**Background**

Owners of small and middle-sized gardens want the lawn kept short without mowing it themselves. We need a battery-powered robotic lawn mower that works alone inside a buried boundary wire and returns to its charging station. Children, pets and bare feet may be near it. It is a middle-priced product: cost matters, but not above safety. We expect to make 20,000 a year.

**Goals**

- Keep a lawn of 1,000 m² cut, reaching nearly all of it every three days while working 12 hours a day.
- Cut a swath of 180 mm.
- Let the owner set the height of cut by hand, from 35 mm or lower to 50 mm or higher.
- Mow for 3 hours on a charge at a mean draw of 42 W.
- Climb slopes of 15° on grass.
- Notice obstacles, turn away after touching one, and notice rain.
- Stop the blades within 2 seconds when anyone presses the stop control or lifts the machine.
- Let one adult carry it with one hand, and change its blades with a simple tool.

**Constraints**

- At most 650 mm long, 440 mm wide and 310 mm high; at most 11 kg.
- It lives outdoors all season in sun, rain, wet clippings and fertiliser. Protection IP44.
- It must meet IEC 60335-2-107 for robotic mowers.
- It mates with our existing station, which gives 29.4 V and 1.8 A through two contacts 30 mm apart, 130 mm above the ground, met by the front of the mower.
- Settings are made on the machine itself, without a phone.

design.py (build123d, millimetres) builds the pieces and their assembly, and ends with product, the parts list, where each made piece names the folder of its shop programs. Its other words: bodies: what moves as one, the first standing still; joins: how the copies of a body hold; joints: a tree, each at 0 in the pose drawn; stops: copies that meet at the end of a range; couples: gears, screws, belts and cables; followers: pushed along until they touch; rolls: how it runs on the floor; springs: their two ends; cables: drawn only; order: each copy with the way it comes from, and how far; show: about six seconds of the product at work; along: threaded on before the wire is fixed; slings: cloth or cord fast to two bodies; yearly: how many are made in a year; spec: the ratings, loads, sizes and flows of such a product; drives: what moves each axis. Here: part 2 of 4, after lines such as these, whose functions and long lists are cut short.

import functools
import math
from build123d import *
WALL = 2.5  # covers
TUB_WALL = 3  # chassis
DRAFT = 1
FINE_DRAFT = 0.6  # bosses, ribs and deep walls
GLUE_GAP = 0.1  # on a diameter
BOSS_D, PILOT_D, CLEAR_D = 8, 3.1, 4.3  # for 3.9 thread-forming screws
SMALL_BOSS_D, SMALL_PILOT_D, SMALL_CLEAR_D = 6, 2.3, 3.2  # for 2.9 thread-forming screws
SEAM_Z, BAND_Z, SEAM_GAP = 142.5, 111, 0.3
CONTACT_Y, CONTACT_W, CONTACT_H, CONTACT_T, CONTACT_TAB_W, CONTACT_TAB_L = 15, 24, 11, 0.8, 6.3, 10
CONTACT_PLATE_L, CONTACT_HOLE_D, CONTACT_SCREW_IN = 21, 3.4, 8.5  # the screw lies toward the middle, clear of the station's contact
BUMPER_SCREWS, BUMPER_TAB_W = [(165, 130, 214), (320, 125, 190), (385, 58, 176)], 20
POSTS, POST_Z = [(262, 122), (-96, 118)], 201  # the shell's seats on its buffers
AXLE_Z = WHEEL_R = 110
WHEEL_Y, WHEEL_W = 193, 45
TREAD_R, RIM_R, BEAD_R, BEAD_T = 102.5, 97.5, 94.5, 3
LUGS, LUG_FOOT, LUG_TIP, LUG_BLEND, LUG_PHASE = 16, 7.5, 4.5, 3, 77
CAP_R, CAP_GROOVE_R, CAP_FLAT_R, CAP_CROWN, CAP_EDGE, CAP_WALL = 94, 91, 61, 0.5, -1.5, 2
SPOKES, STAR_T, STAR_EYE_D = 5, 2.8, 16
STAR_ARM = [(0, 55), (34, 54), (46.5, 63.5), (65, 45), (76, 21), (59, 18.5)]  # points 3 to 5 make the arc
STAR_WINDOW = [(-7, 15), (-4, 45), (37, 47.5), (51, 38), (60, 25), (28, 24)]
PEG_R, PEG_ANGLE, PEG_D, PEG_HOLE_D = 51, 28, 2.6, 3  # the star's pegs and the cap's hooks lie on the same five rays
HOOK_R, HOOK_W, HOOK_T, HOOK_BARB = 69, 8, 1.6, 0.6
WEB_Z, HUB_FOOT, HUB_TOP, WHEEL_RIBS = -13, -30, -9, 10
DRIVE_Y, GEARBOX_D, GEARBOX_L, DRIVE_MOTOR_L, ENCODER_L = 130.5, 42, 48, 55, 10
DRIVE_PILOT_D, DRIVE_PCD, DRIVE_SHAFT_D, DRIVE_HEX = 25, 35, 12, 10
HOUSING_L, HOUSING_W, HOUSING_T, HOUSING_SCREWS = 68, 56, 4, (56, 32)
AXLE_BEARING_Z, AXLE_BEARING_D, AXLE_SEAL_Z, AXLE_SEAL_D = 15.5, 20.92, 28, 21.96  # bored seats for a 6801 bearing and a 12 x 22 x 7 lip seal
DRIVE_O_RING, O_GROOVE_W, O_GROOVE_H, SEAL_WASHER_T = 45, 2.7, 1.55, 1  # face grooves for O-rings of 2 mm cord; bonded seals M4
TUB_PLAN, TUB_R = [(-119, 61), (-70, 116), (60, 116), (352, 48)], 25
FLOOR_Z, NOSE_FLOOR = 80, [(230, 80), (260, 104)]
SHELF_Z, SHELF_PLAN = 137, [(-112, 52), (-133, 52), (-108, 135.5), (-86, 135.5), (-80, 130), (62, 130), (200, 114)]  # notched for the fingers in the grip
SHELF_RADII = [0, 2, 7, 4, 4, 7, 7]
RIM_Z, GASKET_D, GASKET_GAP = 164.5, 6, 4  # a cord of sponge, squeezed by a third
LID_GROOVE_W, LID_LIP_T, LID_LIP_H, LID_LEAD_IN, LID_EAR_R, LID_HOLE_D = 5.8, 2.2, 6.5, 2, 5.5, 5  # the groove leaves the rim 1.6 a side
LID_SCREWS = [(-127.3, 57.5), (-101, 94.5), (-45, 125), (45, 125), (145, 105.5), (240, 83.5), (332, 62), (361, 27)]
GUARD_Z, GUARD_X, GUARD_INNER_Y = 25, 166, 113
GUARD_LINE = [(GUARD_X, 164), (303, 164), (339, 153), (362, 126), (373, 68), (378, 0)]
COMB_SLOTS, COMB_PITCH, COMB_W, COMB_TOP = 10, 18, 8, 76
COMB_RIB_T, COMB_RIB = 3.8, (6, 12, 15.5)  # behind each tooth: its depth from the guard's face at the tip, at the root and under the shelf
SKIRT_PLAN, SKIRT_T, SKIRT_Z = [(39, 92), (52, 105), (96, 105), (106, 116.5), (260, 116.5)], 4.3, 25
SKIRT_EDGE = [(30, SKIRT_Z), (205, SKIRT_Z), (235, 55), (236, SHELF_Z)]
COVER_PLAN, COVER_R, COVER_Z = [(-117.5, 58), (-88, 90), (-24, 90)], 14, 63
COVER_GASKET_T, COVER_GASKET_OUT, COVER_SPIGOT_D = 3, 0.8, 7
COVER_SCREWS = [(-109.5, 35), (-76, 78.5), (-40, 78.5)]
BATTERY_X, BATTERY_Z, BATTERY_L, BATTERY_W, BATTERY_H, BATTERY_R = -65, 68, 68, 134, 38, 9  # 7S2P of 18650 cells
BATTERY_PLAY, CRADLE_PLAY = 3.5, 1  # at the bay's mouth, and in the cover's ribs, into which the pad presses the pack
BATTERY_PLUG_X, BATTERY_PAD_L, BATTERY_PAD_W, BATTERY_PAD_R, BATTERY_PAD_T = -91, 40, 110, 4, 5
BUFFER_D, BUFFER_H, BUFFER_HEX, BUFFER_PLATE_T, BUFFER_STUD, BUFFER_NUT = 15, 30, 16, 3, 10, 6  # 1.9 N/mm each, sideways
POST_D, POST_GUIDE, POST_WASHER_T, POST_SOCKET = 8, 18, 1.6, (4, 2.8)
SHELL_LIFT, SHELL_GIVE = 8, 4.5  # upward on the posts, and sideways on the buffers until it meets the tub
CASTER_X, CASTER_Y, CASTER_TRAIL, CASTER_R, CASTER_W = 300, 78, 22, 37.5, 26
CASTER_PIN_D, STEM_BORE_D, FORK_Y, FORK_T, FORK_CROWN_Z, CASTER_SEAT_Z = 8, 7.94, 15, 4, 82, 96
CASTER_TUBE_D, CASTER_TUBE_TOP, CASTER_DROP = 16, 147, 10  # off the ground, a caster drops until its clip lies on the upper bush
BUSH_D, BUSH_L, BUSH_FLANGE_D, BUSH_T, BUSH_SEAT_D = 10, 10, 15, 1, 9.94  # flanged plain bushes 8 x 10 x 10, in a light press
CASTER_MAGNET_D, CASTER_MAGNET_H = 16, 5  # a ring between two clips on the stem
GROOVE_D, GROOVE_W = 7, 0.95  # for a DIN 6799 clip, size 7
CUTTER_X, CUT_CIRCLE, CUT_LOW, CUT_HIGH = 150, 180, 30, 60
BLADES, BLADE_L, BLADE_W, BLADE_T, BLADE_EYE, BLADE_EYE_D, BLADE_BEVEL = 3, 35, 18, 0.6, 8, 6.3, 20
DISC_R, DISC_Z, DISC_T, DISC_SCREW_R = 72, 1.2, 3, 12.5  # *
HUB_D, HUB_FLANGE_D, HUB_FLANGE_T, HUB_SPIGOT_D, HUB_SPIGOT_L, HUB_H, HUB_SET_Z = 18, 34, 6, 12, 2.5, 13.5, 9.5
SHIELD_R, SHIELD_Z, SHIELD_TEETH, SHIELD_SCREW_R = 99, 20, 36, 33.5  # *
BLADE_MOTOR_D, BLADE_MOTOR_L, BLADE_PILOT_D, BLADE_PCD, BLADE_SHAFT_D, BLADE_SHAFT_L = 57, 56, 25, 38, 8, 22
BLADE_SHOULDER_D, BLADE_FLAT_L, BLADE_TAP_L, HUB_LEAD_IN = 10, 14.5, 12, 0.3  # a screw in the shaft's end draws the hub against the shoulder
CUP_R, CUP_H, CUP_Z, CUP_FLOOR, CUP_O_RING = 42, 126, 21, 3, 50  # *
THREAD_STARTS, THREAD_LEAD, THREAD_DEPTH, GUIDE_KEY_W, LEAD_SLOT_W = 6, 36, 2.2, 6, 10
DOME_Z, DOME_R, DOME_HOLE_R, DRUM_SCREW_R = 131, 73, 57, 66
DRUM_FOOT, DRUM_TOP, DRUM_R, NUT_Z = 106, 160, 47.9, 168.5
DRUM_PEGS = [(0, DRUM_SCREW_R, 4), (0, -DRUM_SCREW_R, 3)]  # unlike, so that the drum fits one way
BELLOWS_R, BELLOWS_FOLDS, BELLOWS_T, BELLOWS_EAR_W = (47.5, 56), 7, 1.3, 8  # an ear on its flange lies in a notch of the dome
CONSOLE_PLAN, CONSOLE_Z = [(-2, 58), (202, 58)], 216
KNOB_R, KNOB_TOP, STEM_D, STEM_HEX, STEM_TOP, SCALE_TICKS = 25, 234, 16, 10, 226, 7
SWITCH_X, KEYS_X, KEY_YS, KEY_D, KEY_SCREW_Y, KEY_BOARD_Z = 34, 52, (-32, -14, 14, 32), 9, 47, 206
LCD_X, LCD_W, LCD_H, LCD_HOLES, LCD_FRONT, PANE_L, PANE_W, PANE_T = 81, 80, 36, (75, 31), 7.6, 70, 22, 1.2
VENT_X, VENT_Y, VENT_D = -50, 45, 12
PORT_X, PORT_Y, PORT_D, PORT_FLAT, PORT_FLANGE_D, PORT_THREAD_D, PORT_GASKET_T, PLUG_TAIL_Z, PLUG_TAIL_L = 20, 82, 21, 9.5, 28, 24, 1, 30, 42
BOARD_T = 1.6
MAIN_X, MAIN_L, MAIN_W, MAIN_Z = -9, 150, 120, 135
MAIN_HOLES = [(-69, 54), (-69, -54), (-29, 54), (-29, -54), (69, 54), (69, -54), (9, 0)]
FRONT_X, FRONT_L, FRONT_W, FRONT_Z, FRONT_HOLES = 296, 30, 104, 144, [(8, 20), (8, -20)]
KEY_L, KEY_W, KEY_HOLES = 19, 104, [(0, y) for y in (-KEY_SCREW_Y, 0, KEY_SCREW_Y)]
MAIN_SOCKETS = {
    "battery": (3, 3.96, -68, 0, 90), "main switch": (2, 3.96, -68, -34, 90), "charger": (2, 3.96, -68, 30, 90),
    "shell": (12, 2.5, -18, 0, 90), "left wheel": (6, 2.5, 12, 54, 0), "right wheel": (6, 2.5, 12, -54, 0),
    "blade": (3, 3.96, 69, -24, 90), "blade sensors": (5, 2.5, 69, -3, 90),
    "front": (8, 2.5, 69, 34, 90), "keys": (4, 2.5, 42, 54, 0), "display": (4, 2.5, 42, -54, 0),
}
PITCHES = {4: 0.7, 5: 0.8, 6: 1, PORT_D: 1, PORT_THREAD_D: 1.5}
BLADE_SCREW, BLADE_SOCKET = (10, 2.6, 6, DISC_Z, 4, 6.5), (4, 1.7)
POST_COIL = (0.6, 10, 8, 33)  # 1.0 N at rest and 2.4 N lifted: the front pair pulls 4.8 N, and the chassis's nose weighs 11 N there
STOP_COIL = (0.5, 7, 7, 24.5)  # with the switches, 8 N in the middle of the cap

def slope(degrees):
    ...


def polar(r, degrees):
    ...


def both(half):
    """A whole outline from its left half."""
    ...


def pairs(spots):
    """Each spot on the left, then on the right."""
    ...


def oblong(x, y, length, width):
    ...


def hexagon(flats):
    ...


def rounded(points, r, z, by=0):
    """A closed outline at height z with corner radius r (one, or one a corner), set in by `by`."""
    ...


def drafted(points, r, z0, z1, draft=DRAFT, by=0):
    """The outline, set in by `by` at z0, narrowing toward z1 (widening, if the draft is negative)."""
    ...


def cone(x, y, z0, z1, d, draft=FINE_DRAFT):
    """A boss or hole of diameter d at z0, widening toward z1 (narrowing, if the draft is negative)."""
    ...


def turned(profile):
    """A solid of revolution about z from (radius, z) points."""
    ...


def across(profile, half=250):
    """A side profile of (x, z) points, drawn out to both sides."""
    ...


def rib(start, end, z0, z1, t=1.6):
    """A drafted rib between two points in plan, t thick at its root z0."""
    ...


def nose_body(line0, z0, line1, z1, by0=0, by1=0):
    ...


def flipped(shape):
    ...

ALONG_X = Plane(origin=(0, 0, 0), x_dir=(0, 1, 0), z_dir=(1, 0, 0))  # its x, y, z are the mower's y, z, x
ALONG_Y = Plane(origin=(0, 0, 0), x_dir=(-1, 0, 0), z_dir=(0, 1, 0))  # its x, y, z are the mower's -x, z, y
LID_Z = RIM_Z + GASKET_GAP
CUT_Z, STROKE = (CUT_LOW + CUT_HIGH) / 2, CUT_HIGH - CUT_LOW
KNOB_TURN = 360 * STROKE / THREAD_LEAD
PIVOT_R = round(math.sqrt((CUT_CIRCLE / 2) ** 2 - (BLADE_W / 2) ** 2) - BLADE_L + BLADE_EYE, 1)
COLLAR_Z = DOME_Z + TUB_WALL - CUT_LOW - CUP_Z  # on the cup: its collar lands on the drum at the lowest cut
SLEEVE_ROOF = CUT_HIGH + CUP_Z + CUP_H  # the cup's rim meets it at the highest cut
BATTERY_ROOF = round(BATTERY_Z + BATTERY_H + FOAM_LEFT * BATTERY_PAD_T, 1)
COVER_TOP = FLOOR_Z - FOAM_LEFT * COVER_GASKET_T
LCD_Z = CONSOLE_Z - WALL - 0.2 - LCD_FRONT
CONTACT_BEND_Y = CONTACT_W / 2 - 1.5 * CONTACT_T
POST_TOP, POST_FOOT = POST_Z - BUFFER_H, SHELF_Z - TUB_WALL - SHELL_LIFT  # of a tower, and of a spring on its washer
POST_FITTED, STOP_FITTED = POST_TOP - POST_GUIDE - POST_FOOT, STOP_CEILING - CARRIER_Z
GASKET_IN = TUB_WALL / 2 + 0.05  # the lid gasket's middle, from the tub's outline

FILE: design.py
def make_charging_contact():  # the tab takes a 6.3 push-on receptacle
    with BuildPart() as contact:
        with BuildSketch():
            with Locations((0, (CONTACT_PLATE_L - CONTACT_W) / 2)):
                RectangleRounded(CONTACT_H, CONTACT_PLATE_L, 1)
            with Locations((0, CONTACT_BEND_Y / 2)):
                Rectangle(CONTACT_TAB_W, CONTACT_BEND_Y)
            with Locations((0, -CONTACT_SCREW_IN)):
                Circle(CONTACT_HOLE_D / 2, mode=Mode.SUBTRACT)
        extrude(amount=CONTACT_T)
        with BuildSketch(Plane.XZ.offset(-CONTACT_BEND_Y)):
            with Locations((0, CONTACT_T / 2)):
                Rectangle(CONTACT_TAB_W, CONTACT_T)
        revolve(axis=Axis((0, CONTACT_BEND_Y, -CONTACT_T), (-1, 0, 0)), revolution_arc=90)
        with BuildSketch(Plane.XY.offset(-CONTACT_T)):
            with Locations((0, CONTACT_W / 2)):
                Rectangle(CONTACT_TAB_W, CONTACT_T)
        extrude(amount=-CONTACT_TAB_L)
    return contact.part


# ---------------------------------------------------------------- drive wheels
RIM_SEAT = [(BEAD_R, BEAD_T - WHEEL_W), (RIM_R - 0.5, BEAD_T - WHEEL_W), (RIM_R, -BEAD_T), (BEAD_R, -BEAD_T)]  # where the tyre lies on the rim


def make_tyre():
    middle, crown = -WHEEL_W / 2, WHEEL_W / 2 * slope(DRAFT)
    with BuildPart() as lug:  # one of the outer row, from the parting outward
        outline = both([(TREAD_R - 2.5, LUG_FOOT / 2 + 4), (TREAD_R + 0.5, LUG_FOOT / 2), (WHEEL_R, LUG_TIP / 2)])
        radii = [0, LUG_BLEND, 1, 1, LUG_BLEND, 0]
        add(drafted(outline, radii, 0, WHEEL_W / 2 - 0.2, FINE_DRAFT))
        add(drafted(outline, radii, 0, -1.8, 25))
    with BuildPart() as tyre:
        with BuildSketch(Plane.XZ):
            with BuildLine():
                Polyline((BEAD_R, 0), (TREAD_R - crown, 0), (TREAD_R, middle), (TREAD_R - crown, -WHEEL_W), (BEAD_R, -WHEEL_W), *RIM_SEAT, close=True)
            make_face()
        revolve(axis=Axis.Z)
        for row, turn in ((lug.part, 0), (lug.part.mirror(Plane.XY), 180 / LUGS)):
            with Locations((0, 0, middle)), PolarLocations(0, LUGS, turn):
                add(row)
    return tyre.part


def cap_face(lift):
    """The wheel cap's outer face, lifted along the axis, as (radius, z) points."""
    return [(0, CAP_CROWN + lift), (CAP_FLAT_R, CAP_CROWN + lift), (CAP_R, CAP_EDGE + lift)]


def hook_window():
    """Through the cap, over a hook's barb; the star hides it."""
    return Rot(0, 0, PEG_ANGLE) * drafted(oblong(HOOK_R + 1.5, 0, 3, HOOK_W + 1), 0, WEB_Z - TUB_WALL - 0.1, 4, -FINE_DRAFT)


def make_wheel_cap():
    catch = WEB_Z - TUB_WALL - 0.1
    with BuildPart() as hook:
        add(drafted(oblong(HOOK_R - HOOK_T / 2 + 0.2, 0, HOOK_T + 0.8, HOOK_W), 0, -0.5, catch, FINE_DRAFT))
        with BuildSketch(Plane.XZ):
            Polygon((HOOK_R - HOOK_T + 0.1, catch), (HOOK_R - HOOK_T + 0.2, catch - 2.8), (HOOK_R - 0.3, catch - 2.8), (HOOK_R + HOOK_BARB + 0.2, catch - 0.6), (HOOK_R + HOOK_BARB + 0.2, catch), align=None)
        extrude(amount=HOOK_W / 2 - 0.3, both=True)
    with BuildPart() as cap:
        with BuildSketch(Plane.XZ):
            with BuildLine():
                under = cap_face(-CAP_WALL)
                Polyline(*cap_face(0), (CAP_R - 0.15, WEB_Z), (CAP_R - 1.8, WEB_Z), (CAP_R - CAP_WALL, under[2][1] + 0.1), under[1], under[0], close=True)
            make_face()
        revolve(axis=Axis.Z)
        add(turned([(CAP_GROOVE_R - 0.6, 0), (CAP_GROOVE_R - 0.3, CAP_EDGE - 0.4), (CAP_GROOVE_R + 0.3, CAP_EDGE - 0.4), (CAP_GROOVE_R + 0.6, 0)]), mode=Mode.SUBTRACT)
        with PolarLocations(0, SPOKES, PEG_ANGLE):
            add(hook.part)
        with PolarLocations(0, SPOKES):
            add(hook_window(), mode=Mode.SUBTRACT)
        with PolarLocations(PEG_R, SPOKES, PEG_ANGLE):
            Hole(PEG_HOLE_D / 2)
    return cap.part


def star_plan():
    step = 360 / SPOKES
    with BuildSketch() as plan:
        with BuildLine():
            for k in range(SPOKES):
                p = [Vector(*q).rotate(Axis.Z, -k * step) for q in STAR_ARM]
                Polyline(p[0], p[1], p[2])
                ThreePointArc(p[2], p[3], p[4])
                Polyline(p[4], p[5], p[0].rotate(Axis.Z, -step))
        make_face()
        with BuildSketch(mode=Mode.PRIVATE) as window:
            with BuildLine():
                Polyline(*STAR_WINDOW[:3])
                ThreePointArc(*STAR_WINDOW[2:5])
                ThreePointArc(*STAR_WINDOW[4:], STAR_WINDOW[0])
            make_face()
        with PolarLocations(0, SPOKES):
            add(window.sketch, mode=Mode.SUBTRACT)
        Circle(STAR_EYE_D / 2, mode=Mode.SUBTRACT)
        fillet(plan.vertices().filter_by(lambda v: math.hypot(v.X, v.Y) > STAR_EYE_D), 1.2)
    return plan.sketch


def make_right_spoke_star():
    with BuildPart() as star:
        add(turned([*cap_face(0), *cap_face(STAR_T)[::-1]]))
        extrude(star_plan(), amount=10, both=True, mode=Mode.INTERSECT)
        with PolarLocations(PEG_R, SPOKES, PEG_ANGLE):
            add(cone(0, 0, CAP_CROWN + 1, CAP_CROWN - 2.8, PEG_D, 0))
    return star.part


def make_left_spoke_star():
    with BuildPart() as star:
        add(make_right_spoke_star())
        mirror(about=Plane.YZ, mode=Mode.REPLACE)
    return star.part


def make_wheel_rim():
    back = WEB_Z - TUB_WALL
    with BuildPart() as spoke:
        add(rib((7, 0), (BEAD_R + 1, 0), back + 1, HUB_FOOT, 2.2))
    with BuildPart() as rim:
        with BuildSketch(Plane.XZ):
            with BuildLine():
                Polyline(*RIM_SEAT, (BEAD_R - 0.3, WEB_Z), (9, WEB_Z), (8.8, HUB_TOP), (2.75, HUB_TOP), (2.75, HUB_FOOT), (8.8, HUB_FOOT), (9, back), (BEAD_R - 0.3, back), close=True)
            make_face()
        revolve(axis=Axis.Z)
        with PolarLocations(0, WHEEL_RIBS, PEG_ANGLE + 180 / WHEEL_RIBS):
            add(spoke.part)
        with BuildSketch(Plane.XY.offset(HUB_FOOT)):
            Polygon(*hexagon(DRIVE_HEX + 0.1), align=None)
        extrude(amount=HUB_TOP - TUB_WALL - HUB_FOOT, mode=Mode.SUBTRACT)
        add(cone(0, 0, HUB_FOOT, HUB_FOOT + 1.2, 12.4, -45), mode=Mode.SUBTRACT)
        with BuildSketch(Plane.XY.offset(back)):
            with PolarLocations(HOOK_R - 1.6, SPOKES, PEG_ANGLE):
                Rectangle(3.8, HOOK_W + 0.6)
        extrude(amount=TUB_WALL, mode=Mode.SUBTRACT)
    return rim.part


def housing_spots():
    return [(i * HOUSING_SCREWS[0] / 2, j * HOUSING_SCREWS[1] / 2) for i in (-1, 1) for j in (-1, 1)]


def o_ring_groove(bore, z0, z1):
    r = (bore + 2 - O_GROOVE_W) / 2
    return turned([(r, z0), (r, z1), (r + O_GROOVE_W, z1), (r + O_GROOVE_W, z0)])


HOUSING_NOSE = AXLE_SEAL_Z + 0.5
# The bored seats as (radius, z), from the bearing's shoulder outward
AXLE_SEATS = [(9.4, AXLE_BEARING_Z), (AXLE_BEARING_D / 2, AXLE_BEARING_Z), (AXLE_BEARING_D / 2, AXLE_BEARING_Z + 5), (AXLE_SEAL_D / 2, AXLE_BEARING_Z + 5.5), (AXLE_SEAL_D / 2, AXLE_SEAL_Z),
              (AXLE_SEAL_D / 2 + 0.5, HOUSING_NOSE)]


def make_axle_housing():
    pilot, nose = DRIVE_PILOT_D / 2 + 0.05, HOUSING_NOSE
    with BuildPart() as housing:
        add(drafted(oblong(0, 0, HOUSING_L, HOUSING_W), 9, 0, HOUSING_T, 2))
        add(cone(0, 0, nose, 1, 27))
        with PolarLocations(0, 4):
            add(rib((12, 0), (26, 0), HOUSING_T - 1, 14, 2.6))
        add(turned([(0, 0), (pilot, 0), (pilot, 2.7), (11, 2.7), (10.8, AXLE_BEARING_Z - 2), (9.4, AXLE_BEARING_Z - 2), *AXLE_SEATS, (0, nose)]), mode=Mode.SUBTRACT)
        add(o_ring_groove(DRIVE_O_RING, 0, O_GROOVE_H), mode=Mode.SUBTRACT)
        with PolarLocations(DRIVE_PCD / 2, 4, 45):
            Hole(4.4 / 2)
        with Locations(*housing_spots()):
            Hole(CLEAR_D / 2)
    return housing.part


# ---------------------------------------------------------------- casters, about their swivel axis
def fork_bore(side, length=FORK_T + 1):
    return Solid.make_cylinder(CASTER_PIN_D / 2 - 0.03, length, Plane((-CASTER_TRAIL, side * (FORK_Y - 0.2), CASTER_R), z_dir=(0, side, 0)))


def make_caster_fork():
    top, rear = FORK_CROWN_Z + TUB_WALL, -CASTER_TRAIL - 10
    with BuildPart() as fork:
        add(drafted(oblong((rear + 13) / 2, 0, 13 - rear, 2 * (FORK_Y + FORK_T)), 0, top, 25, FINE_DRAFT))
        add(drafted(oblong(0, 0, 100, 2 * FORK_Y), 0, FORK_CROWN_Z, 20, -FINE_DRAFT), mode=Mode.SUBTRACT)
        with BuildSketch(Plane.XZ):
            with Locations((-CASTER_TRAIL, CASTER_R)):
                Circle(9)
            Polygon((rear - 1, top), (-CASTER_TRAIL - 9, CASTER_R), (-CASTER_TRAIL + 7.6, CASTER_R - 4.8), (15, top - 5), (15, top), align=None)
        extrude(amount=30, both=True, mode=Mode.INTERSECT)
        add([cone(0, 0, CASTER_SEAT_Z - 2, top - 1, 15), cone(0, 0, CASTER_SEAT_Z, top, 11.6)])
        add([rib(start, end, top - 1, top + 6, 2.4) for start, end in (((0, 6), (0, 18)), ((0, -6), (0, -18)), ((-5, 4), (rear + 3, 16)), ((-5, -4), (rear + 3, -16)))])
        add([cone(0, 0, FORK_CROWN_Z - 1, CASTER_SEAT_Z + 1, STEM_BORE_D, 0), fork_bore(1), fork_bore(-1)], mode=Mode.SUBTRACT)
    return fork.part


def make_caster_wheel():
    half, hub, bore = CASTER_W / 2, FORK_Y - 0.1, CASTER_PIN_D / 2 + 0.1
    with BuildPart() as wheel:
        with BuildSketch(Plane.XZ):
            with BuildLine():
                Polyline((CASTER_R - 1.6, half), (CASTER_R - 3.6, half), (CASTER_R - 3.9, 1.5), (7.3, 1.5), (7, hub), (bore + 0.14, hub), (bore, 0), (bore + 0.14, -hub), (7, -hub), (7.3, -1.5), (CASTER_R - 3.9, -1.5), (CASTER_R - 3.6, -half), (CASTER_R - 1.6, -half))
                ThreePointArc((CASTER_R - 1.6, -half), (CASTER_R, 0), (CASTER_R - 1.6, half))
            make_face()
        revolve(axis=Axis.Z)
    return wheel.part


def clip_grooves(heights):
    """For DIN 6799 clips on an 8 mm pin, as (radius, z) points."""
    r = CASTER_PIN_D / 2
    return [point for z in heights for point in ((r, z), (GROOVE_D / 2, z), (GROOVE_D / 2, z + GROOVE_W), (r, z + GROOVE_W))]


def pin_profile(foot, head_d, head_h, grooves, tip):
    """A headed pin of CASTER_PIN_D along z."""
    r = CASTER_PIN_D / 2
    return [(0, foot - head_h), (head_d / 2 - 0.5, foot - head_h), (head_d / 2, foot - head_h + 0.5), (head_d / 2, foot), (r, foot), *clip_grooves(grooves), (r, tip - 0.6), (r - 0.6, tip), (0, tip)]


FORK_OUTSIDE = FORK_Y + FORK_T - 0.4
CASTER_MAGNET_Z = CASTER_TUBE_TOP + BUSH_T + CASTER_DROP + GROOVE_W
CASTER_STEM = (FORK_CROWN_Z, 13, 2.5, [CASTER_MAGNET_Z - GROOVE_W, CASTER_MAGNET_Z + CASTER_MAGNET_H], CASTER_MAGNET_Z + CASTER_MAGNET_H + 3.5)
CASTER_PIN = (-FORK_OUTSIDE, 13, 2.5, [FORK_OUTSIDE + 0.1], FORK_OUTSIDE + 3.5)


def make_caster_stem():
    with BuildPart() as stem:
        add(turned(pin_profile(*CASTER_STEM)))
    return stem.part


def make_caster_pin():
    with BuildPart() as pin:
        add(turned(pin_profile(*CASTER_PIN)))
    return pin.part


def over_floor(lift):
    (x0, z0), (x1, z1) = NOSE_FLOOR
    return across([(-200, z0 + lift), (x0 - lift / 3, z0 + lift), (x1 - lift / 3, z1 + lift), (400, z1 + lift), (400, 300), (-200, 300)])


def battery_bay(grow):
    return drafted(oblong(BATTERY_X, 0, BATTERY_L + BATTERY_PLAY, BATTERY_W + BATTERY_PLAY), 1.5, FLOOR_Z + (1 if grow else -1), BATTERY_ROOF + grow, FINE_DRAFT, -grow)


def post_tower():
    """The outside and the inside of a tower for a shell post, about its own axis."""
    under, seat, r = SHELF_Z - TUB_WALL, POST_TOP - POST_GUIDE, POST_D / 2
    outside = [(0, POST_TOP), (7.4, POST_TOP), (7.6, seat + 3), (8.8, seat + 3), (9.05, under), (0, under)]
    inside = [(0, POST_TOP), (r + 0.12, POST_TOP), (r + 0.3, seat), (5.5, seat), (5.7, under), (0, under)]
    return turned(outside), turned(inside)


def caster_bore():
    """A seat with a lead-in for the bush at each end of a caster's tube."""
    foot, r = CASTER_SEAT_Z + BUSH_T, BUSH_SEAT_D / 2
    return turned([(0, foot), (r + 0.4, foot), (r, foot + 0.5), (r, foot + BUSH_L), (r - 0.45, SHELF_Z), (r, SHELF_Z), (r, CASTER_TUBE_TOP - 0.5), (r + 0.4, CASTER_TUBE_TOP), (0, CASTER_TUBE_TOP)])


def comb_slot(y):
    outline = [(y - COMB_W / 2, COMB_TOP), (y + COMB_W / 2, COMB_TOP), (y + COMB_W / 2 + 1, GUARD_Z - 1), (y - COMB_W / 2 - 1, GUARD_Z - 1)]
    return ALONG_X * drafted(outline, [COMB_W / 2, COMB_W / 2, 0, 0], GUARD_LINE[-1][0] - 17, GUARD_LINE[-1][0] + 7, 0)


def drive_bore(side):
    return Solid.make_cylinder(GEARBOX_D / 2 + 0.3, 24, Plane((0, side * (DRIVE_Y + 1), AXLE_Z), z_dir=(0, -side, 0)))


def board_towers():
    """Where a board stands on a hollow tower: x, y, the board's underside, the floor's underside."""
    main = [(MAIN_X + x, y, MAIN_Z, FLOOR_Z) for x, y in MAIN_HOLES if MAIN_X + x > BATTERY_X + BATTERY_L / 2]
    return main + [(FRONT_X + x, y, FRONT_Z, NOSE_FLOOR[1][1]) for x, y in FRONT_HOLES]


def make_tub():
    plan, under, floor = both(TUB_PLAN), SHELF_Z - TUB_WALL, FLOOR_Z + TUB_WALL
    wall_y = TUB_PLAN[1][1]
    with BuildPart() as room:
        add(drafted(plan, TUB_R, RIM_Z + 1, FLOOR_Z, FINE_DRAFT, TUB_WALL - 0.2))
        add(over_floor(TUB_WALL), mode=Mode.INTERSECT)
    with BuildPart() as guard:
        add(nose_body(GUARD_LINE, SHELF_Z, GUARD_LINE, GUARD_Z, 0, 1))
        add(nose_body(GUARD_LINE, under, GUARD_LINE, GUARD_Z, 4.1, 3.1), mode=Mode.SUBTRACT)
        add(drafted(oblong(GUARD_X, 0, 20, 2 * GUARD_INNER_Y), 0, under, GUARD_Z - 1, -DRAFT), mode=Mode.SUBTRACT)
        add([comb_slot((k - (COMB_SLOTS - 1) / 2) * COMB_PITCH) for k in range(COMB_SLOTS)], mode=Mode.SUBTRACT)
    with BuildPart() as comb_ribs:
        tip, root, top = COMB_RIB
        add([rib((350, y), (380, y), under + 1, GUARD_Z, COMB_RIB_T) for y in [(k - COMB_SLOTS / 2) * COMB_PITCH for k in range(1, COMB_SLOTS)]])
        add(nose_body(GUARD_LINE, SHELF_Z, GUARD_LINE, GUARD_Z, 2, 2), mode=Mode.INTERSECT)
        add([nose_body(GUARD_LINE, GUARD_Z, GUARD_LINE, COMB_TOP, tip, root), nose_body(GUARD_LINE, COMB_TOP, GUARD_LINE, SHELF_Z, root, top)], mode=Mode.SUBTRACT)
    with BuildPart() as skirt:
        add(drafted(both(SKIRT_PLAN), 6, under + 1, SKIRT_Z - 1, FINE_DRAFT))
        add(drafted(both(SKIRT_PLAN), 6, under + 1, SKIRT_Z - 1, -FINE_DRAFT, SKIRT_T), mode=Mode.SUBTRACT)
        add(across([*SKIRT_EDGE, (SKIRT_EDGE[0][0], SHELF_Z)]), mode=Mode.INTERSECT)
    with BuildPart() as pad:  # the left drive's seat, along its axis
        add([cone(0, AXLE_Z, DRIVE_Y, wall_y - 2, GEARBOX_D + 8.4), *[cone(x, AXLE_Z + z, DRIVE_Y, wall_y - 2, BOSS_D) for x, z in housing_spots()]])
        add([cone(x, AXLE_Z + z, DRIVE_Y, wall_y - 0.5, PILOT_D, 0) for x, z in housing_spots()], mode=Mode.SUBTRACT)
    with BuildPart() as tub:
        add(drafted(plan, TUB_R, under, FLOOR_Z, FINE_DRAFT))
        add(over_floor(0), mode=Mode.INTERSECT)
        add(drafted(plan, TUB_R, under, RIM_Z, FINE_DRAFT))
        add(drafted(both(SHELF_PLAN), SHELF_RADII + SHELF_RADII[::-1], SHELF_Z, under))
        add([rib((x + a, side * (y + b)), (x + 3.3 * a, side * (y + 3.3 * b)), under + 1, RIM_Z - 9, 2.4)  # they tie the rear towers to the wall
             for x, y in POSTS[1:] for a, b in (polar(8.2, -17), polar(8.2, -67)) for side in (1, -1)])
        add([guard.part, comb_ribs.part, skirt.part, ALONG_Y * pad.part, flipped(ALONG_Y * pad.part)])
        add(room.part, mode=Mode.SUBTRACT)
        # The dome that carries the cutter's drum on two pegs, with a seat for the bellows' flange and its ear
        with Locations((CUTTER_X, 0)):
            add(turned([(0, FLOOR_Z + 1), (DOME_R + 1.5, FLOOR_Z + 1), (DOME_R, DOME_Z), (0, DOME_Z)]))
            add(turned([(0, FLOOR_Z), (DOME_R - 1.5, FLOOR_Z), (DOME_R - 3, DOME_Z - 3.5), (DOME_HOLE_R, DOME_Z - 3.5), (DOME_HOLE_R, DOME_Z - 1), (DOME_HOLE_R + 4.5, DOME_Z - 1),
                        (DOME_HOLE_R + 4.5, DOME_Z), (0, DOME_Z)]), mode=Mode.SUBTRACT)
            add(drafted(oblong(DOME_HOLE_R + 6, 0, 6, BELLOWS_EAR_W + 0.3), 0, DOME_Z - 1, DOME_Z, 0), mode=Mode.SUBTRACT)
            add([cone(x, y, DOME_Z + TUB_WALL + 1, DOME_Z - 1, d - 0.7, 3) for x, y, d in DRUM_PEGS])
            with PolarLocations(DRUM_SCREW_R, 4, 45):
                add(cone(0, 0, DOME_Z - 16.5, DOME_Z - 2, BOSS_D + 0.6))
                add(cone(0, 0, DOME_Z, DOME_Z - 14, PILOT_D, 0), mode=Mode.SUBTRACT)
        # Battery bay, open downward; the pack's plug passes its roof
        add(battery_bay(TUB_WALL))
        add([battery_bay(0), drafted(oblong(BATTERY_PLUG_X, 0, 14, 22), 1, BATTERY_ROOF - 1, BATTERY_ROOF + 4, 0)], mode=Mode.SUBTRACT)
        add([cone(x, y, floor + 11, floor - 1, BOSS_D) for x, y in pairs(COVER_SCREWS)])
        add([cone(x, y, FLOOR_Z, floor + 8.8, PILOT_D, 0) for x, y in pairs(COVER_SCREWS)], mode=Mode.SUBTRACT)
        # Bosses for the lid and the boards
        on_bay = [(MAIN_X + x, y) for x, y in MAIN_HOLES if MAIN_X + x < BATTERY_X + BATTERY_L / 2]
        add([cone(x, y, LID_Z, SHELF_Z - 1, BOSS_D) for x, y in pairs(LID_SCREWS)] + [cone(x, y, MAIN_Z, BATTERY_ROOF + 2, SMALL_BOSS_D) for x, y in on_bay])
        add([s for x, y, top, foot in board_towers() for s in (cone(x, y, top - 8, foot + 1, 11), cone(x, y, top, top - 9, SMALL_BOSS_D))])
        add([s for x, y in pairs(LID_SCREWS) for s in (cone(x, y, LID_Z, LID_Z - 15, PILOT_D, -FINE_DRAFT), cone(x, y, LID_Z - 17.5, under, 3.8))], mode=Mode.SUBTRACT)
        add([s for x, y in on_bay for s in (cone(x, y, MAIN_Z, MAIN_Z - 9, SMALL_PILOT_D, -FINE_DRAFT), cone(x, y, MAIN_Z - 11.5, BATTERY_ROOF, 3))], mode=Mode.SUBTRACT)
        add([s for x, y, top, foot in board_towers() for s in (cone(x, y, top - 11, foot - 1, 6.4), cone(x, y, top, top - 8.8, SMALL_PILOT_D, 0))], mode=Mode.SUBTRACT)
        # Towers for the shell's posts, and lugs that the bumper meets in a collision
        outside, inside = post_tower()
        with Locations(*pairs(POSTS)):
            add(outside)
            add(inside, mode=Mode.SUBTRACT)
        for x, y, _ in pairs(BUMPER_SCREWS[2:]):
            lug_x, lug_top = x - BUMPER_TAB_W / 2 - SHELL_GIVE - TUB_WALL / 2, SEAM_Z + SHELL_LIFT
            add([rib((lug_x, y - 10), (lug_x, y + 10), SHELF_Z - 1, lug_top, TUB_WALL), rib((lug_x, y), (lug_x - 20, y), SHELF_Z - 1, lug_top - 2, 2.4)])
        # Tubes for the casters' bushes; one rib of each joins the wall
        with Locations(*pairs([(CASTER_X, CASTER_Y)])):
            add([cone(0, 0, end, under + 1, CASTER_TUBE_D) for end in (CASTER_SEAT_Z + BUSH_T, CASTER_TUBE_TOP)])
            with PolarLocations(0, 4):
                add(rib((7, 0), (19.5, 0), under + 1, NOSE_FLOOR[1][1] + 2, 2.6))
            add(caster_bore(), mode=Mode.SUBTRACT)
        add([drive_bore(1), drive_bore(-1)], mode=Mode.SUBTRACT)
    return tub.part


def make_lid_gasket():  # closed-cell EPDM sponge
    path = rounded(both(TUB_PLAN), TUB_R, 0, GASKET_IN)
    with BuildPart() as gasket:
        with BuildSketch(Plane(path @ 0, z_dir=path % 0)):
            Circle(GASKET_D / 2)
        sweep(path=path)
    return gasket.part


def groove_side(way):
    """What lies within the outer (1) or the inner (-1) side of the lid's groove, which opens downward to a lead-in."""
    levels = [(LID_Z, 0), (LID_Z - LID_LIP_H + LID_LEAD_IN, 0.08), (LID_Z - LID_LIP_H, 0.8)]
    return Solid.make_loft([rounded(both(TUB_PLAN), TUB_R, z, GASKET_IN - way * (LID_GROOVE_W / 2 + flare)) for z, flare in levels], ruled=True)


def lid_ear(x, y):
    """An ear that widens from its screw to the lid's edge."""
    out = Vector(x, y) - rounded(both(TUB_PLAN), TUB_R, 0).closest_points(Vertex(x, y, 0))[0]
    half = (out.length + 2 * LID_EAR_R) * slope(30)
    ear = Face(rounded([(2 * LID_EAR_R, 0), (-out.length, half), (-out.length, -half)], [LID_EAR_R, 0, 0], 0))
    return Pos(x, y) * Rot(0, 0, math.degrees(math.atan2(out.Y, out.X))) * ear

def make_lid():
    plan, top, under = both(TUB_PLAN), LID_Z + WALL, CONSOLE_Z - WALL
    lcd_spots = [(LCD_X + i * LCD_HOLES[1] / 2, j * LCD_HOLES[0] / 2) for i in (-1, 1) for j in (-1, 1)]
    key_spots = [(KEYS_X + x, y) for x, y in KEY_HOLES]
    with BuildPart() as groove:
        reach = LID_GROOVE_W / 2 + LID_LIP_T
        add(drafted(plan, TUB_R, LID_Z, LID_Z - LID_LIP_H, DRAFT, GASKET_IN - reach))
        add(groove_side(1), mode=Mode.SUBTRACT)
        add(groove_side(-1))
        add(drafted(plan, TUB_R, LID_Z, LID_Z - LID_LIP_H, -DRAFT, GASKET_IN + reach), mode=Mode.SUBTRACT)
    with BuildPart() as lid:
        with BuildSketch(Plane.XY.offset(LID_Z)):
            add([Face(rounded(plan, TUB_R, 0, -4)), *[lid_ear(x, y) for x, y in pairs(LID_SCREWS)]])
            with Locations(*pairs(LID_SCREWS)):
                Circle(LID_HOLE_D / 2, mode=Mode.SUBTRACT)
        extrude(amount=WALL)
        add(groove.part)
        add(drafted(both(CONSOLE_PLAN), 16, CONSOLE_Z, LID_Z + 1, -3))
        add(drafted(both(CONSOLE_PLAN), 16, under, LID_Z - 1, -3, WALL - 0.1), mode=Mode.SUBTRACT)
        add([rib((x, -w), (x, w), top - 1, top + 5) for x, w in ((-85, 88), (-15, 108), (235, 66), (275, 56))])
        # Holes for the vent and the harness's socket, and a collar for the knob's stem with its O-ring 16 x 2
        with BuildSketch(Plane.XY.offset(LID_Z)):
            with Locations((PORT_X, PORT_Y)):
                Circle(PORT_D / 2 + 0.15)
            split(bisect_by=Plane.YZ.offset(PORT_X + PORT_FLAT + 0.15), keep=Keep.BOTTOM)
            with Locations((VENT_X, VENT_Y)):
                Circle((VENT_D + GLUE_GAP) / 2)
        extrude(amount=WALL, mode=Mode.SUBTRACT)
        add(cone(CUTTER_X, 0, SLEEVE_ROOF + 3.3, under + 1, STEM_D + 7.5))
        add([cone(CUTTER_X, 0, SLEEVE_ROOF, CONSOLE_Z, STEM_D + 0.4, 0), cone(CUTTER_X, 0, SLEEVE_ROOF, under - 0.5, STEM_D + 3.3, 0)], mode=Mode.SUBTRACT)
        add([cone(x, y, LCD_Z, under + 1, 4.6) for x, y in lcd_spots] + [cone(x, y, KEY_BOARD_Z, under + 1, SMALL_BOSS_D) for x, y in key_spots])
        add([cone(x, y, LCD_Z, under, 1.7, 0) for x, y in lcd_spots] + [cone(x, y, KEY_BOARD_Z, under + 0.8, SMALL_PILOT_D, 0) for x, y in key_spots], mode=Mode.SUBTRACT)
        with BuildSketch(Plane.XY.offset(CONSOLE_Z)):
            with Locations(*[(KEYS_X, y) for y in KEY_YS]):
                Circle(KEY_D / 2 + 0.3)
            with Locations((SWITCH_X, 0)):
                Rectangle(13, 19.4)  # panel cut-out for a snap-in rocker switch 21 x 15
            with Locations((LCD_X, 0)):
                RectangleRounded(PANE_W - 5, PANE_L - 5, 1)
        extrude(amount=-WALL, mode=Mode.SUBTRACT)
        with BuildSketch(Plane.XY.offset(CONSOLE_Z)):
            with Locations((LCD_X, 0)):
                RectangleRounded(PANE_W + 0.3, PANE_L + 0.3, 2.1)
        extrude(amount=-PANE_T, mode=Mode.SUBTRACT)
        # The height scale, one tick for each 5 mm
        with BuildSketch(Plane.XY.offset(CONSOLE_Z)):
            with Locations((CUTTER_X, 0)), PolarLocations(KNOB_R + 6, SCALE_TICKS, -KNOB_TURN / 2, KNOB_TURN, endpoint=True):
                Rectangle(6, 1.2)
        extrude(amount=-0.4, mode=Mode.SUBTRACT)
    return lid.part


def make_display_pane():
    with BuildPart() as pane:
        with BuildSketch():
            RectangleRounded(PANE_W, PANE_L, 2)
        extrude(amount=PANE_T)
    return pane.part


def make_key_mat():
    under, foot, outline = CONSOLE_Z - WALL, KEY_BOARD_Z - 1, oblong(0, 0, KEY_L - 2, 2 * KEY_SCREW_Y - 9)
    with BuildPart() as mat:
        # The board squeezes the rim and the collar round its middle boss by 12%, which seals the mat to the lid
        add(drafted(outline, 3, under, foot))
        add(drafted(outline, 3, under - 1, foot - 1, -DRAFT, 2.3), mode=Mode.SUBTRACT)
        add(cone(0, 0, foot, under - 0.5, SMALL_BOSS_D + 5, DRAFT))
        for y in KEY_YS:
            add([cone(0, y, CONSOLE_Z + 1.5, under - 0.5, KEY_D - 0.3, 2), cone(0, y, KEY_BOARD_Z + 5.6, under - 0.5, 3, 2)])
        fillet(mat.edges().group_by(Axis.Z)[-1], 1)
        add(cone(0, 0, foot, under, SMALL_BOSS_D + 0.6, 0), mode=Mode.SUBTRACT)
    return mat.part


def make_battery_cover():
    plan, top, floor = both(COVER_PLAN), COVER_TOP, COVER_Z + WALL
    seat = oblong(BATTERY_X, 0, BATTERY_L + CRADLE_PLAY, BATTERY_W + CRADLE_PLAY)
    with BuildPart() as room:  # the pack's seat, with a lead-in
        add(Solid.make_loft([rounded(seat, 0, z, -flare) for z, flare in ((BATTERY_Z, 0), (top - 3.5, 0.08), (top, 1.8))], ruled=True))
        with BuildSketch(Plane.YZ.offset(BATTERY_X)):
            with Locations((0, BATTERY_Z + BATTERY_H / 2)):
                RectangleRounded(BATTERY_W + CRADLE_PLAY, BATTERY_H, BATTERY_R)
        extrude(amount=BATTERY_L, both=True, mode=Mode.INTERSECT)
    with BuildPart() as cradle:
        add([rib((seat[0][0] - 4.5, y), (COVER_PLAN[-1][0] - 2, y), floor - 1, top - 1, 2) for y in (-50, -17, 17, 50)])
        add([rib((x, seat[0][1] - 3), (x, seat[2][1] + 3), floor - 1, top - 3, 2) for x in (-88, -58)])
        add(room.part, mode=Mode.SUBTRACT)
    with BuildPart() as cover:
        add(drafted(plan, COVER_R, top, COVER_Z, 3))
        fillet(cover.edges().group_by(Axis.Z)[0], 2.5)
        add(drafted(plan, COVER_R, top + 1, floor, 3, WALL), mode=Mode.SUBTRACT)
        # Each boss stops on the tub with its spigot, and squeezes the gasket round its screw
        add([s for x, y in pairs(COVER_SCREWS) for s in (cone(x, y, top, floor - 1, 12), cone(x, y, FLOOR_Z, top - 1, COVER_SPIGOT_D - 0.1))])
        add([drafted(oblong(x - 5.3, y, 2.4, 9.5), 0, floor - 1, top) for x, y in pairs(COVER_SCREWS[:1])])  # webs to the rear wall
        add([s for x, y in pairs(COVER_SCREWS) for s in (cone(x, y, top - WALL, COVER_Z - 1, 8), cone(x, y, COVER_Z, FLOOR_Z + 1, CLEAR_D, 0))], mode=Mode.SUBTRACT)
        add(cradle.part)
    return cover.part


GASKET_WINDOW, GASKET_WINDOW_R = oblong(BATTERY_X, 0, BATTERY_L + BATTERY_PLAY + 1, BATTERY_W + BATTERY_PLAY + 1), 3


def make_cover_gasket():  # closed-cell EPDM
    outer, inner = rounded(both(COVER_PLAN), COVER_R, 0, -COVER_GASKET_OUT), rounded(GASKET_WINDOW, GASKET_WINDOW_R, 0)
    with BuildPart() as gasket:
        extrude(Face(outer, [inner]), amount=COVER_GASKET_T, dir=(0, 0, 1))
        with Locations(*pairs(COVER_SCREWS)):
            Hole(COVER_SPIGOT_D / 2)
    return gasket.part


def make_battery_pad():
    with BuildPart() as pad:
        with BuildSketch():
            RectangleRounded(BATTERY_PAD_L, BATTERY_PAD_W, BATTERY_PAD_R)
        extrude(amount=BATTERY_PAD_T)
    return pad.part


def screw_neck(thread_d):
    """Diameter and width of the relief that lets a shoulder seat."""
    return round(thread_d - 1.4 * PITCHES[thread_d], 1), PITCHES[thread_d]


def threaded_end(shoulder, d, length, neck):
    tip = shoulder + length
    root = [(neck[0] / 2, shoulder), (neck[0] / 2, shoulder + neck[1]), (d / 2, shoulder + neck[1])] if neck else [(d / 2, shoulder)]
    return [*root, (d / 2, tip - 0.4), (d / 2 - 0.4, tip), (0, tip)]


def shoulder_screw(head_d, head_h, shank_d, shank_l, thread_d, thread_l, neck=None):
    """The profile of a screw whose head lies under z = 0 and whose shank points up."""
    return [(0, -head_h), (head_d / 2 - 0.6, -head_h), (head_d / 2, 0.6 - head_h), (head_d / 2, 0), (shank_d / 2, 0), (shank_d / 2, shank_l), *threaded_end(shank_l, thread_d, thread_l, neck)]


def with_socket(profile, socket):
    """A turned piece with a hexagon socket in its lower end."""
    with BuildPart() as screw:
        add(turned(profile))
        with BuildSketch(Plane.XY.offset(profile[0][1])):
            Polygon(*hexagon(socket[0]), align=None)
        extrude(amount=socket[1], mode=Mode.SUBTRACT)
    return screw.part


POST_GROOVE = POST_FOOT - POST_WASHER_T - GROOVE_W - POST_TOP  # from the pin's shoulder
POST_L, POST_THREAD = 3.5 - POST_GROOVE, (6, BUFFER_NUT - 0.5)


def post_profile(grooves, thread_d, neck=None):
    """A pin that hangs from its shoulder at z = 0 and ends in a long lead-in."""
    r = POST_D / 2
    return [(0, -POST_L), (r - 1, -POST_L), (r, 2 - POST_L), *clip_grooves(grooves), (r, 0), *threaded_end(0, thread_d, POST_THREAD[1], neck)]


def make_post_pin():
    return with_socket(post_profile([POST_GROOVE], POST_THREAD[0], screw_neck(POST_THREAD[0])), POST_SOCKET)


def coil(sizes, fitted):
    wire, outside, *_ = sizes
    with BuildPart() as spring:
        with BuildSketch():
            Circle(outside / 2)
            Circle(outside / 2 - wire, mode=Mode.SUBTRACT)
        extrude(amount=fitted)
    return spring.part


def make_post_spring():
    return coil(POST_COIL, POST_FITTED)


def make_stop_spring():
    return coil(STOP_COIL, STOP_FITTED)


def bare_board(length, width, holes):
    with BuildPart() as board:
        with BuildSketch():
            RectangleRounded(length, width, 3)
            with Locations(*holes):
                Circle(SMALL_CLEAR_D / 2, mode=Mode.SUBTRACT)
        extrude(amount=BOARD_T)
    return board.part


def make_main_board():
    with BuildPart() as board:
        add(bare_board(MAIN_L, MAIN_W, MAIN_HOLES))
        for ways, pitch, x, y, turn in MAIN_SOCKETS.values():
            if pitch > 3:  # the power sockets' posts
                with Locations(Pos(x, y) * Rot(0, 0, turn)), GridLocations(pitch, 0, ways, 1):
                    Hole(1.7 / 2)
    return board.part


def make_front_board():
    return bare_board(FRONT_L, FRONT_W, FRONT_HOLES)


def make_key_board():
    return bare_board(KEY_L, KEY_W, KEY_HOLES)


# ---------------------------------------------------------------- cutter, about its own axis
def helical(profile, start, sweep_angle):
    """A (radius, z) profile at the angle `start`, swept up the height thread's right-hand helix."""
    path = Edge.make_helix(THREAD_LEAD, THREAD_LEAD * sweep_angle / 360, CUP_R)
    return Solid.sweep(Face(Wire.make_polygon([(r, 0, z) for r, z in profile])), path, is_frenet=True).rotate(Axis.Z, start)


THREAD_PITCH = THREAD_LEAD / THREAD_STARTS
NUT_ARC, NUT_CREST_R, SLEEVE_R = 60, CUP_R + 0.3, 47.3
# On the cup: the height of a ridge's middle at angle 0, so that the sleeve's ridges lie in its grooves at the middle cut
RIDGE_PHASE = (NUT_Z - CUT_Z - CUP_Z + THREAD_PITCH / 2 + THREAD_LEAD * NUT_ARC / 720) % THREAD_PITCH


def shield_pilots():
    """Blind, so that no water follows the shield's screws into the cup."""
    return [cone(*polar(SHIELD_SCREW_R, 90 * k), -1, CUP_FLOOR + 4, SMALL_PILOT_D, 0) for k in range(4)]


def cup_slot():
    return drafted(oblong(-CUP_R, 0, 14, LEAD_SLOT_W), 0, CUP_FLOOR + BLADE_MOTOR_L, CUP_H + 1, -FINE_DRAFT)


def make_motor_cup():
    crest, root = CUP_R + THREAD_DEPTH, CUP_R - 0.5
    ridge = helical([(root, -2.3), (crest, -1), (crest, 1), (root, 2.3)], 5, 170)
    first = RIDGE_PHASE + THREAD_LEAD * 5 / 360 + THREAD_PITCH * math.floor((COLLAR_Z - THREAD_LEAD / 2) / THREAD_PITCH + 1)
    with BuildPart() as thread:  # one side; it fades out in two flats along the mould's parting
        with Locations(*[(0, 0, first + k * THREAD_PITCH) for k in range(int((CUP_H - 2 - first) / THREAD_PITCH) + 1)]):
            add(ridge)
        add(turned([(0, COLLAR_Z + 1.2), (crest + 1, COLLAR_Z + 1.2), (crest + 1, CUP_H - 4), (root - 0.2, CUP_H - 0.3), (0, CUP_H - 0.3)]), mode=Mode.INTERSECT)
        add(drafted([(CUP_R - 2, 0), (CUP_R - 5, 50), (5 - CUP_R, 50), (2 - CUP_R, 0)], 0, 0, CUP_H, 0), mode=Mode.INTERSECT)
    with BuildPart() as cup:
        with BuildSketch(Plane.XZ):
            with BuildLine():
                Polyline((0, 0), (CUP_R - 0.6, 0), (CUP_R, 0.6), (CUP_R, COLLAR_Z - 0.15), (crest + 0.1, COLLAR_Z + 0.4), (crest + 0.1, COLLAR_Z + 1.8), (CUP_R, COLLAR_Z + 2.5), (CUP_R, CUP_H),
                         (CUP_R - 2.1, CUP_H), (CUP_R - 3.3, CUP_FLOOR), (0, CUP_FLOOR), close=True)
            make_face()
        revolve(axis=Axis.Z)
        with PolarLocations(0, 2):
            add(thread.part)
        add([ALONG_Y * drafted(oblong(-CUP_R - 0.5, (COLLAR_Z + 23) / 2, 3, COLLAR_Z - 21), 0, 0, end) for end in (GUIDE_KEY_W / 2, -GUIDE_KEY_W / 2)])
        with PolarLocations(SHIELD_SCREW_R, 4):
            add(cone(0, 0, CUP_FLOOR + 6, 1, SMALL_BOSS_D))
        add([*shield_pilots(), o_ring_groove(CUP_O_RING, CUP_FLOOR - O_GROOVE_H, CUP_FLOOR + 1)], mode=Mode.SUBTRACT)
        with PolarLocations(BLADE_PCD / 2, 4, 45):
            Hole(4.4 / 2, 12)
        Hole(BLADE_PILOT_D / 2 + 0.05, 12)
        add(cup_slot(), mode=Mode.SUBTRACT)
    return cup.part


def make_drum():
    top, bore = DOME_Z + TUB_WALL, CUP_R + THREAD_DEPTH + 0.6
    with BuildPart() as drum:
        with BuildSketch(Plane.XZ):
            with BuildLine():
                Polyline((CUP_R + 0.35, top - 0.05), (CUP_R + 0.65, DRUM_FOOT), (CUP_R + 2.9, DRUM_FOOT), (CUP_R + 3.4, DOME_Z), (DOME_R - 1, DOME_Z), (DOME_R - 1.05, top), (DRUM_R + 0.3, top),
                         (DRUM_R, DRUM_TOP - 0.5), (DRUM_R - 0.5, DRUM_TOP), (bore + 0.3, DRUM_TOP), (bore, top + 0.55), close=True)
            make_face()
        revolve(axis=Axis.Z)
        with PolarLocations(0, 12, 15):
            add(rib((DRUM_R - 1, 0), (DRUM_SCREW_R - 8, 0), top - 1, top + 12, 2))
        with PolarLocations(DRUM_SCREW_R, 4, 45):
            Hole(CLEAR_D / 2, 200)
        add([cone(x, y, DOME_Z, top, d, 0) for x, y, d in DRUM_PEGS], mode=Mode.SUBTRACT)
        add(drum_keyway(), mode=Mode.SUBTRACT)
        add(drafted(oblong(-DRUM_R, 0, 10, LEAD_SLOT_W), 0, top + 8, DRUM_TOP + 1, -DRAFT), mode=Mode.SUBTRACT)
    return drum.part


def drum_keyway():
    """A slot in the guide for the cup's key; above the flange it stops short of the wall."""
    return [drafted(oblong(CUP_R + 0.6, 0, 4, GUIDE_KEY_W + 0.3), 0, DOME_Z + 4, DRUM_FOOT - 1, -FINE_DRAFT), drafted(oblong(CUP_R + 2, 0, 6, GUIDE_KEY_W + 0.45), 0, DOME_Z, DRUM_FOOT - 1, -FINE_DRAFT)]


SLEEVE_RING_TOP = NUT_Z + THREAD_LEAD * NUT_ARC / 360 + 2.5


def sleeve_opening():
    """One of the three openings between the sleeve's posts, through which the mould reaches a ridge."""
    return drafted([polar(20, 0), polar(62, -41), (66, 0), polar(62, 41)], [6, 0, 0, 0], SLEEVE_RING_TOP, SLEEVE_ROOF + 6, -FINE_DRAFT)


def make_height_sleeve():
    bore, roof = CUP_R + THREAD_DEPTH + 0.35, SLEEVE_ROOF + 3
    root = bore + 0.8
    ridge = helical([(root, NUT_Z - 2.4), (NUT_CREST_R, NUT_Z - 0.92), (NUT_CREST_R, NUT_Z + 0.92), (root, NUT_Z + 2.4)], -NUT_ARC / 2, NUT_ARC)
    with BuildPart() as sleeve:
        with BuildSketch(Plane.XZ):
            with BuildLine():
                Polyline((0, SLEEVE_ROOF + 6), (4.4, SLEEVE_ROOF + 6), (4.6, SLEEVE_ROOF), (bore, SLEEVE_ROOF), (bore + 0.45, DRUM_TOP), (DRUM_R + 0.25, DRUM_TOP),
                         (DRUM_R + 0.35, DRUM_TOP - 4), (DRUM_R + 2.6, DRUM_TOP - 4), (DRUM_R + 2.4, DRUM_TOP + 3), (SLEEVE_R + 0.55, DRUM_TOP + 3), (SLEEVE_R, roof),
                         (STEM_D / 2, roof), (STEM_D / 2, CONSOLE_Z + 0.3), (STEM_D / 2 - 0.5, CONSOLE_Z + 0.8), (0, CONSOLE_Z + 0.8), close=True)
            make_face()
        revolve(axis=Axis.Z)
        with PolarLocations(0, 3):
            add(sleeve_opening(), mode=Mode.SUBTRACT)
            add(ridge)
        add(drafted(hexagon(STEM_HEX), 0, CONSOLE_Z, STEM_TOP, FINE_DRAFT))
        add(cone(0, 0, STEM_TOP, SLEEVE_ROOF + 8, PILOT_D, -FINE_DRAFT), mode=Mode.SUBTRACT)
    return sleeve.part


def make_height_knob():
    foot, seat = CONSOLE_Z + 0.8, STEM_TOP + WALL
    with BuildPart() as knob:
        with BuildSketch(Plane.XZ):
            with BuildLine():
                Polyline((KNOB_R, foot), (KNOB_R - 1, KNOB_TOP - 1.5), (KNOB_R - 2.5, KNOB_TOP), (5.2, KNOB_TOP), (5, seat), (CLEAR_D / 2, seat), (CLEAR_D / 2, foot), (7.7, foot), (8, KNOB_TOP - WALL),
                         (KNOB_R - 3.3, KNOB_TOP - WALL), (KNOB_R - 2.4, foot), close=True)
            make_face()
        revolve(axis=Axis.Z)
        with PolarLocations(KNOB_R - 0.8, 18, 10):
            add(cone(0, 0, KNOB_TOP - 2.5, foot, 2, 2))
        add(drafted([(KNOB_R - 1.5, -2.6), (KNOB_R + 3.5, 0), (KNOB_R - 1.5, 2.6)], [0, 0.6, 0], foot, foot + 5, 2))
        add(drafted(hexagon(STEM_HEX + 0.12), 0, foot, STEM_TOP, FINE_DRAFT), mode=Mode.SUBTRACT)
    return knob.part


BELLOWS_FOOT = CUT_Z + SHIELD_Z - 0.15


def bellows_wall(side):
    """The outer (1) or inner (-1) face of the folds as (radius, z) points, from the foot up."""
    small, large = BELLOWS_R
    low, high, t = BELLOWS_FOOT + BELLOWS_T, DOME_Z - 6, BELLOWS_T * 0.75
    step = (high - low) / (2 * BELLOWS_FOLDS)
    return [((large - t, small + t)[k % 2 == 0] + side * t, low + k * step) for k in range(2 * BELLOWS_FOLDS + 1)]


def make_bellows():
    top, flange = DOME_Z + 0.15, DOME_HOLE_R + 4
    outer, inner = bellows_wall(1), bellows_wall(-1)
    with BuildPart() as bellows:
        with BuildSketch(Plane.XZ):
            with BuildLine():
                Polyline((SHIELD_SCREW_R - 5, BELLOWS_FOOT), (outer[0][0] - 1, BELLOWS_FOOT), *outer, (outer[-1][0] + 3, top - BELLOWS_T), (flange, top - BELLOWS_T), (flange, top),
                         (inner[-1][0] + 4, top), *inner[::-1], (SHIELD_SCREW_R - 5, BELLOWS_FOOT + BELLOWS_T), close=True)
            make_face()
        revolve(axis=Axis.Z)
        add(drafted(oblong(flange + 1.5, 0, 6, BELLOWS_EAR_W), 1, top - BELLOWS_T, top, 0))
        with PolarLocations(SHIELD_SCREW_R, 4):
            Hole(SMALL_BOSS_D / 2 + 0.3, 100)
    return bellows.part


def make_blade_shield():
    under, eye = SHIELD_Z - WALL, BLADE_PCD / 2 + 4.5
    with BuildPart() as shield:
        with BuildSketch(Plane.XZ):
            with BuildLine():
                Polyline((eye, SHIELD_Z), (52, SHIELD_Z), (76, 14), (SHIELD_R - 6, 14), (SHIELD_R, 5), (SHIELD_R, 2.5), (SHIELD_R - 1.4, 2.5), (SHIELD_R - 7.4, 11.5), (75.7, 11.5), (51.7, under),
                         (eye + 2, under), (eye + 1.8, 9), (eye + 0.2, 9), close=True)
            make_face()
        revolve(axis=Axis.Z)
        with BuildSketch(Plane.XY.offset(2.5)):
            with PolarLocations(SHIELD_R + 1.2, SHIELD_TEETH):
                RectangleRounded(5, 8, 1.5)
        extrude(amount=WALL)
        with PolarLocations(SHIELD_SCREW_R, 4):
            add(cone(0, 0, CUP_Z, under + 1, SMALL_BOSS_D, 0))
            Hole(SMALL_CLEAR_D / 2, 30)
    return shield.part


def make_blade_disc():
    top = DISC_Z + DISC_T
    with BuildPart() as disc:
        with BuildSketch(Plane.XZ):
            with BuildLine():
                Polyline((HUB_SPIGOT_D / 2 + 0.05, DISC_Z), (DISC_R, DISC_Z), (DISC_R - 0.3, top + 3), (DISC_R - 2.2, top + 3), (DISC_R - 2.5, top), (28.3, top), (28.1, 12), (26.4, 12), (26.2, top),
                         (HUB_SPIGOT_D / 2 + 0.05, top), close=True)
            make_face()
        revolve(axis=Axis.Z)
        with PolarLocations(0, 2 * BLADES):
            add(rib((27.5, 0), (DISC_R - 1.5, 0), top - 1, top + 1.5, 2))
        with PolarLocations(PIVOT_R, BLADES):
            add(cone(0, 0, 9.5, top - 1, 10))
            Hole(2.5, 20)  # for a heat-set insert M4
        with PolarLocations(DISC_SCREW_R, BLADES, 180 / BLADES):
            Hole(4.4 / 2, 20)
    return disc.part


def make_blade_hub():
    with BuildPart() as hub:
        with BuildSketch(Plane.XZ):
            with BuildLine():
                Polyline((BLADE_SHAFT_D / 2, -HUB_SPIGOT_L), (HUB_SPIGOT_D / 2 - 0.5, -HUB_SPIGOT_L), (HUB_SPIGOT_D / 2, 0.5 - HUB_SPIGOT_L), (HUB_SPIGOT_D / 2, 0), (HUB_FLANGE_D / 2, 0), (HUB_FLANGE_D / 2, HUB_FLANGE_T - 0.5),
                         (HUB_FLANGE_D / 2 - 0.5, HUB_FLANGE_T), (HUB_D / 2, HUB_FLANGE_T), (HUB_D / 2, HUB_H - 0.5), (HUB_D / 2 - 0.5, HUB_H), (BLADE_SHAFT_D / 2 + HUB_LEAD_IN, HUB_H),
                         (BLADE_SHAFT_D / 2, HUB_H - HUB_LEAD_IN), close=True)
            make_face()
        revolve(axis=Axis.Z)
        with PolarLocations(DISC_SCREW_R, BLADES, 180 / BLADES):
            Hole(2, 20)  # M4
        with BuildSketch(Plane.YZ):
            with Locations((0, HUB_SET_Z)):
                Circle(2)  # M4 set screw
        extrude(amount=HUB_D / 2, mode=Mode.SUBTRACT)
    return hub.part


def make_blade():
    land = BLADE_W / 2 - BLADE_T / slope(BLADE_BEVEL)
    with BuildPart() as blade:
        with BuildSketch(Plane.YZ.offset(-BLADE_EYE)):
            Polygon((-BLADE_W / 2, 0), (BLADE_W / 2, 0), (land, BLADE_T), (-land, BLADE_T), align=None)
        extrude(amount=BLADE_L)
        Hole(BLADE_EYE_D / 2)
    return blade.part


def make_blade_screw():
    return with_socket(shoulder_screw(*BLADE_SCREW, screw_neck(BLADE_SCREW[4])), BLADE_SOCKET)


def ring(bore, outside, height):
    with BuildPart() as part:
        with BuildSketch():
            Circle(outside / 2)
            Circle(bore / 2, mode=Mode.SUBTRACT)
        extrude(amount=height)
    return part.part


def tapping_screw(d, length):
    head, high = 0.95 * d, 0.83 * d
    with BuildPart() as screw:
        add(turned([(0, -length), (0.1 * d, -length), (d / 2, 0.8 * d - length), (d / 2, 0), (head, 0), (head, 0.58 * high), (0.63 * d, high), (0, high)]))
        with BuildSketch(Plane.XY.offset(high)):
            Rectangle(d, d / 4)
            Rectangle(d / 4, d)
        extrude(amount=-high / 2, mode=Mode.SUBTRACT)
    return screw.part


def machine_screw(d, length, head, key):
    """head: its (radius, z) points from the bearing face up; a set screw has none."""
    top = head[-1][1] if head else 0
    with BuildPart() as screw:
        add(turned([(0, -length), (0.38 * d, -length), (d / 2, 0.12 * d - length), (d / 2, 0), *head, (0, top)]))
        with BuildSketch(Plane.XY.offset(top)):
            Polygon(*hexagon(key), align=None)
        extrude(amount=-0.55 * (top or 3.5), mode=Mode.SUBTRACT)
    return screw.part


def cap_screw(d, length, head_d, key):
    return machine_screw(d, length, [(head_d / 2, 0), (head_d / 2, 0.9 * d), (0.45 * head_d, d)], key)


def button_screw(d, length, key):
    return machine_screw(d, length, [(0.95 * d, 0), (0.95 * d, 0.08 * d), (0.87 * d, 0.22 * d), (0.6 * d, 0.45 * d), (0.42 * d, 0.55 * d)], key)


def make_nut():
    """M3, with a nylon insert."""
    with BuildPart() as nut:
        with BuildSketch():
            Polygon(*hexagon(5.5), align=None)
        extrude(amount=2.4)
        add(cone(0, 0, 4, 2.4, 4.4, 14))
        Hole(1.5)
    return nut.part


def insert(d, length):
    with BuildPart() as part:
        add(turned([(d / 2, 0), (d / 2 + 0.5, 0), (d / 2 + 0.5, -length), (d / 2, -length)]))
    return part.part


def make_e_clip():
    with BuildPart() as clip:
        add(ring(GROOVE_D, 14, 0.9))
        with Locations((7, 0)):
            Box(14, 5.9, 2, mode=Mode.SUBTRACT)
    return clip.part
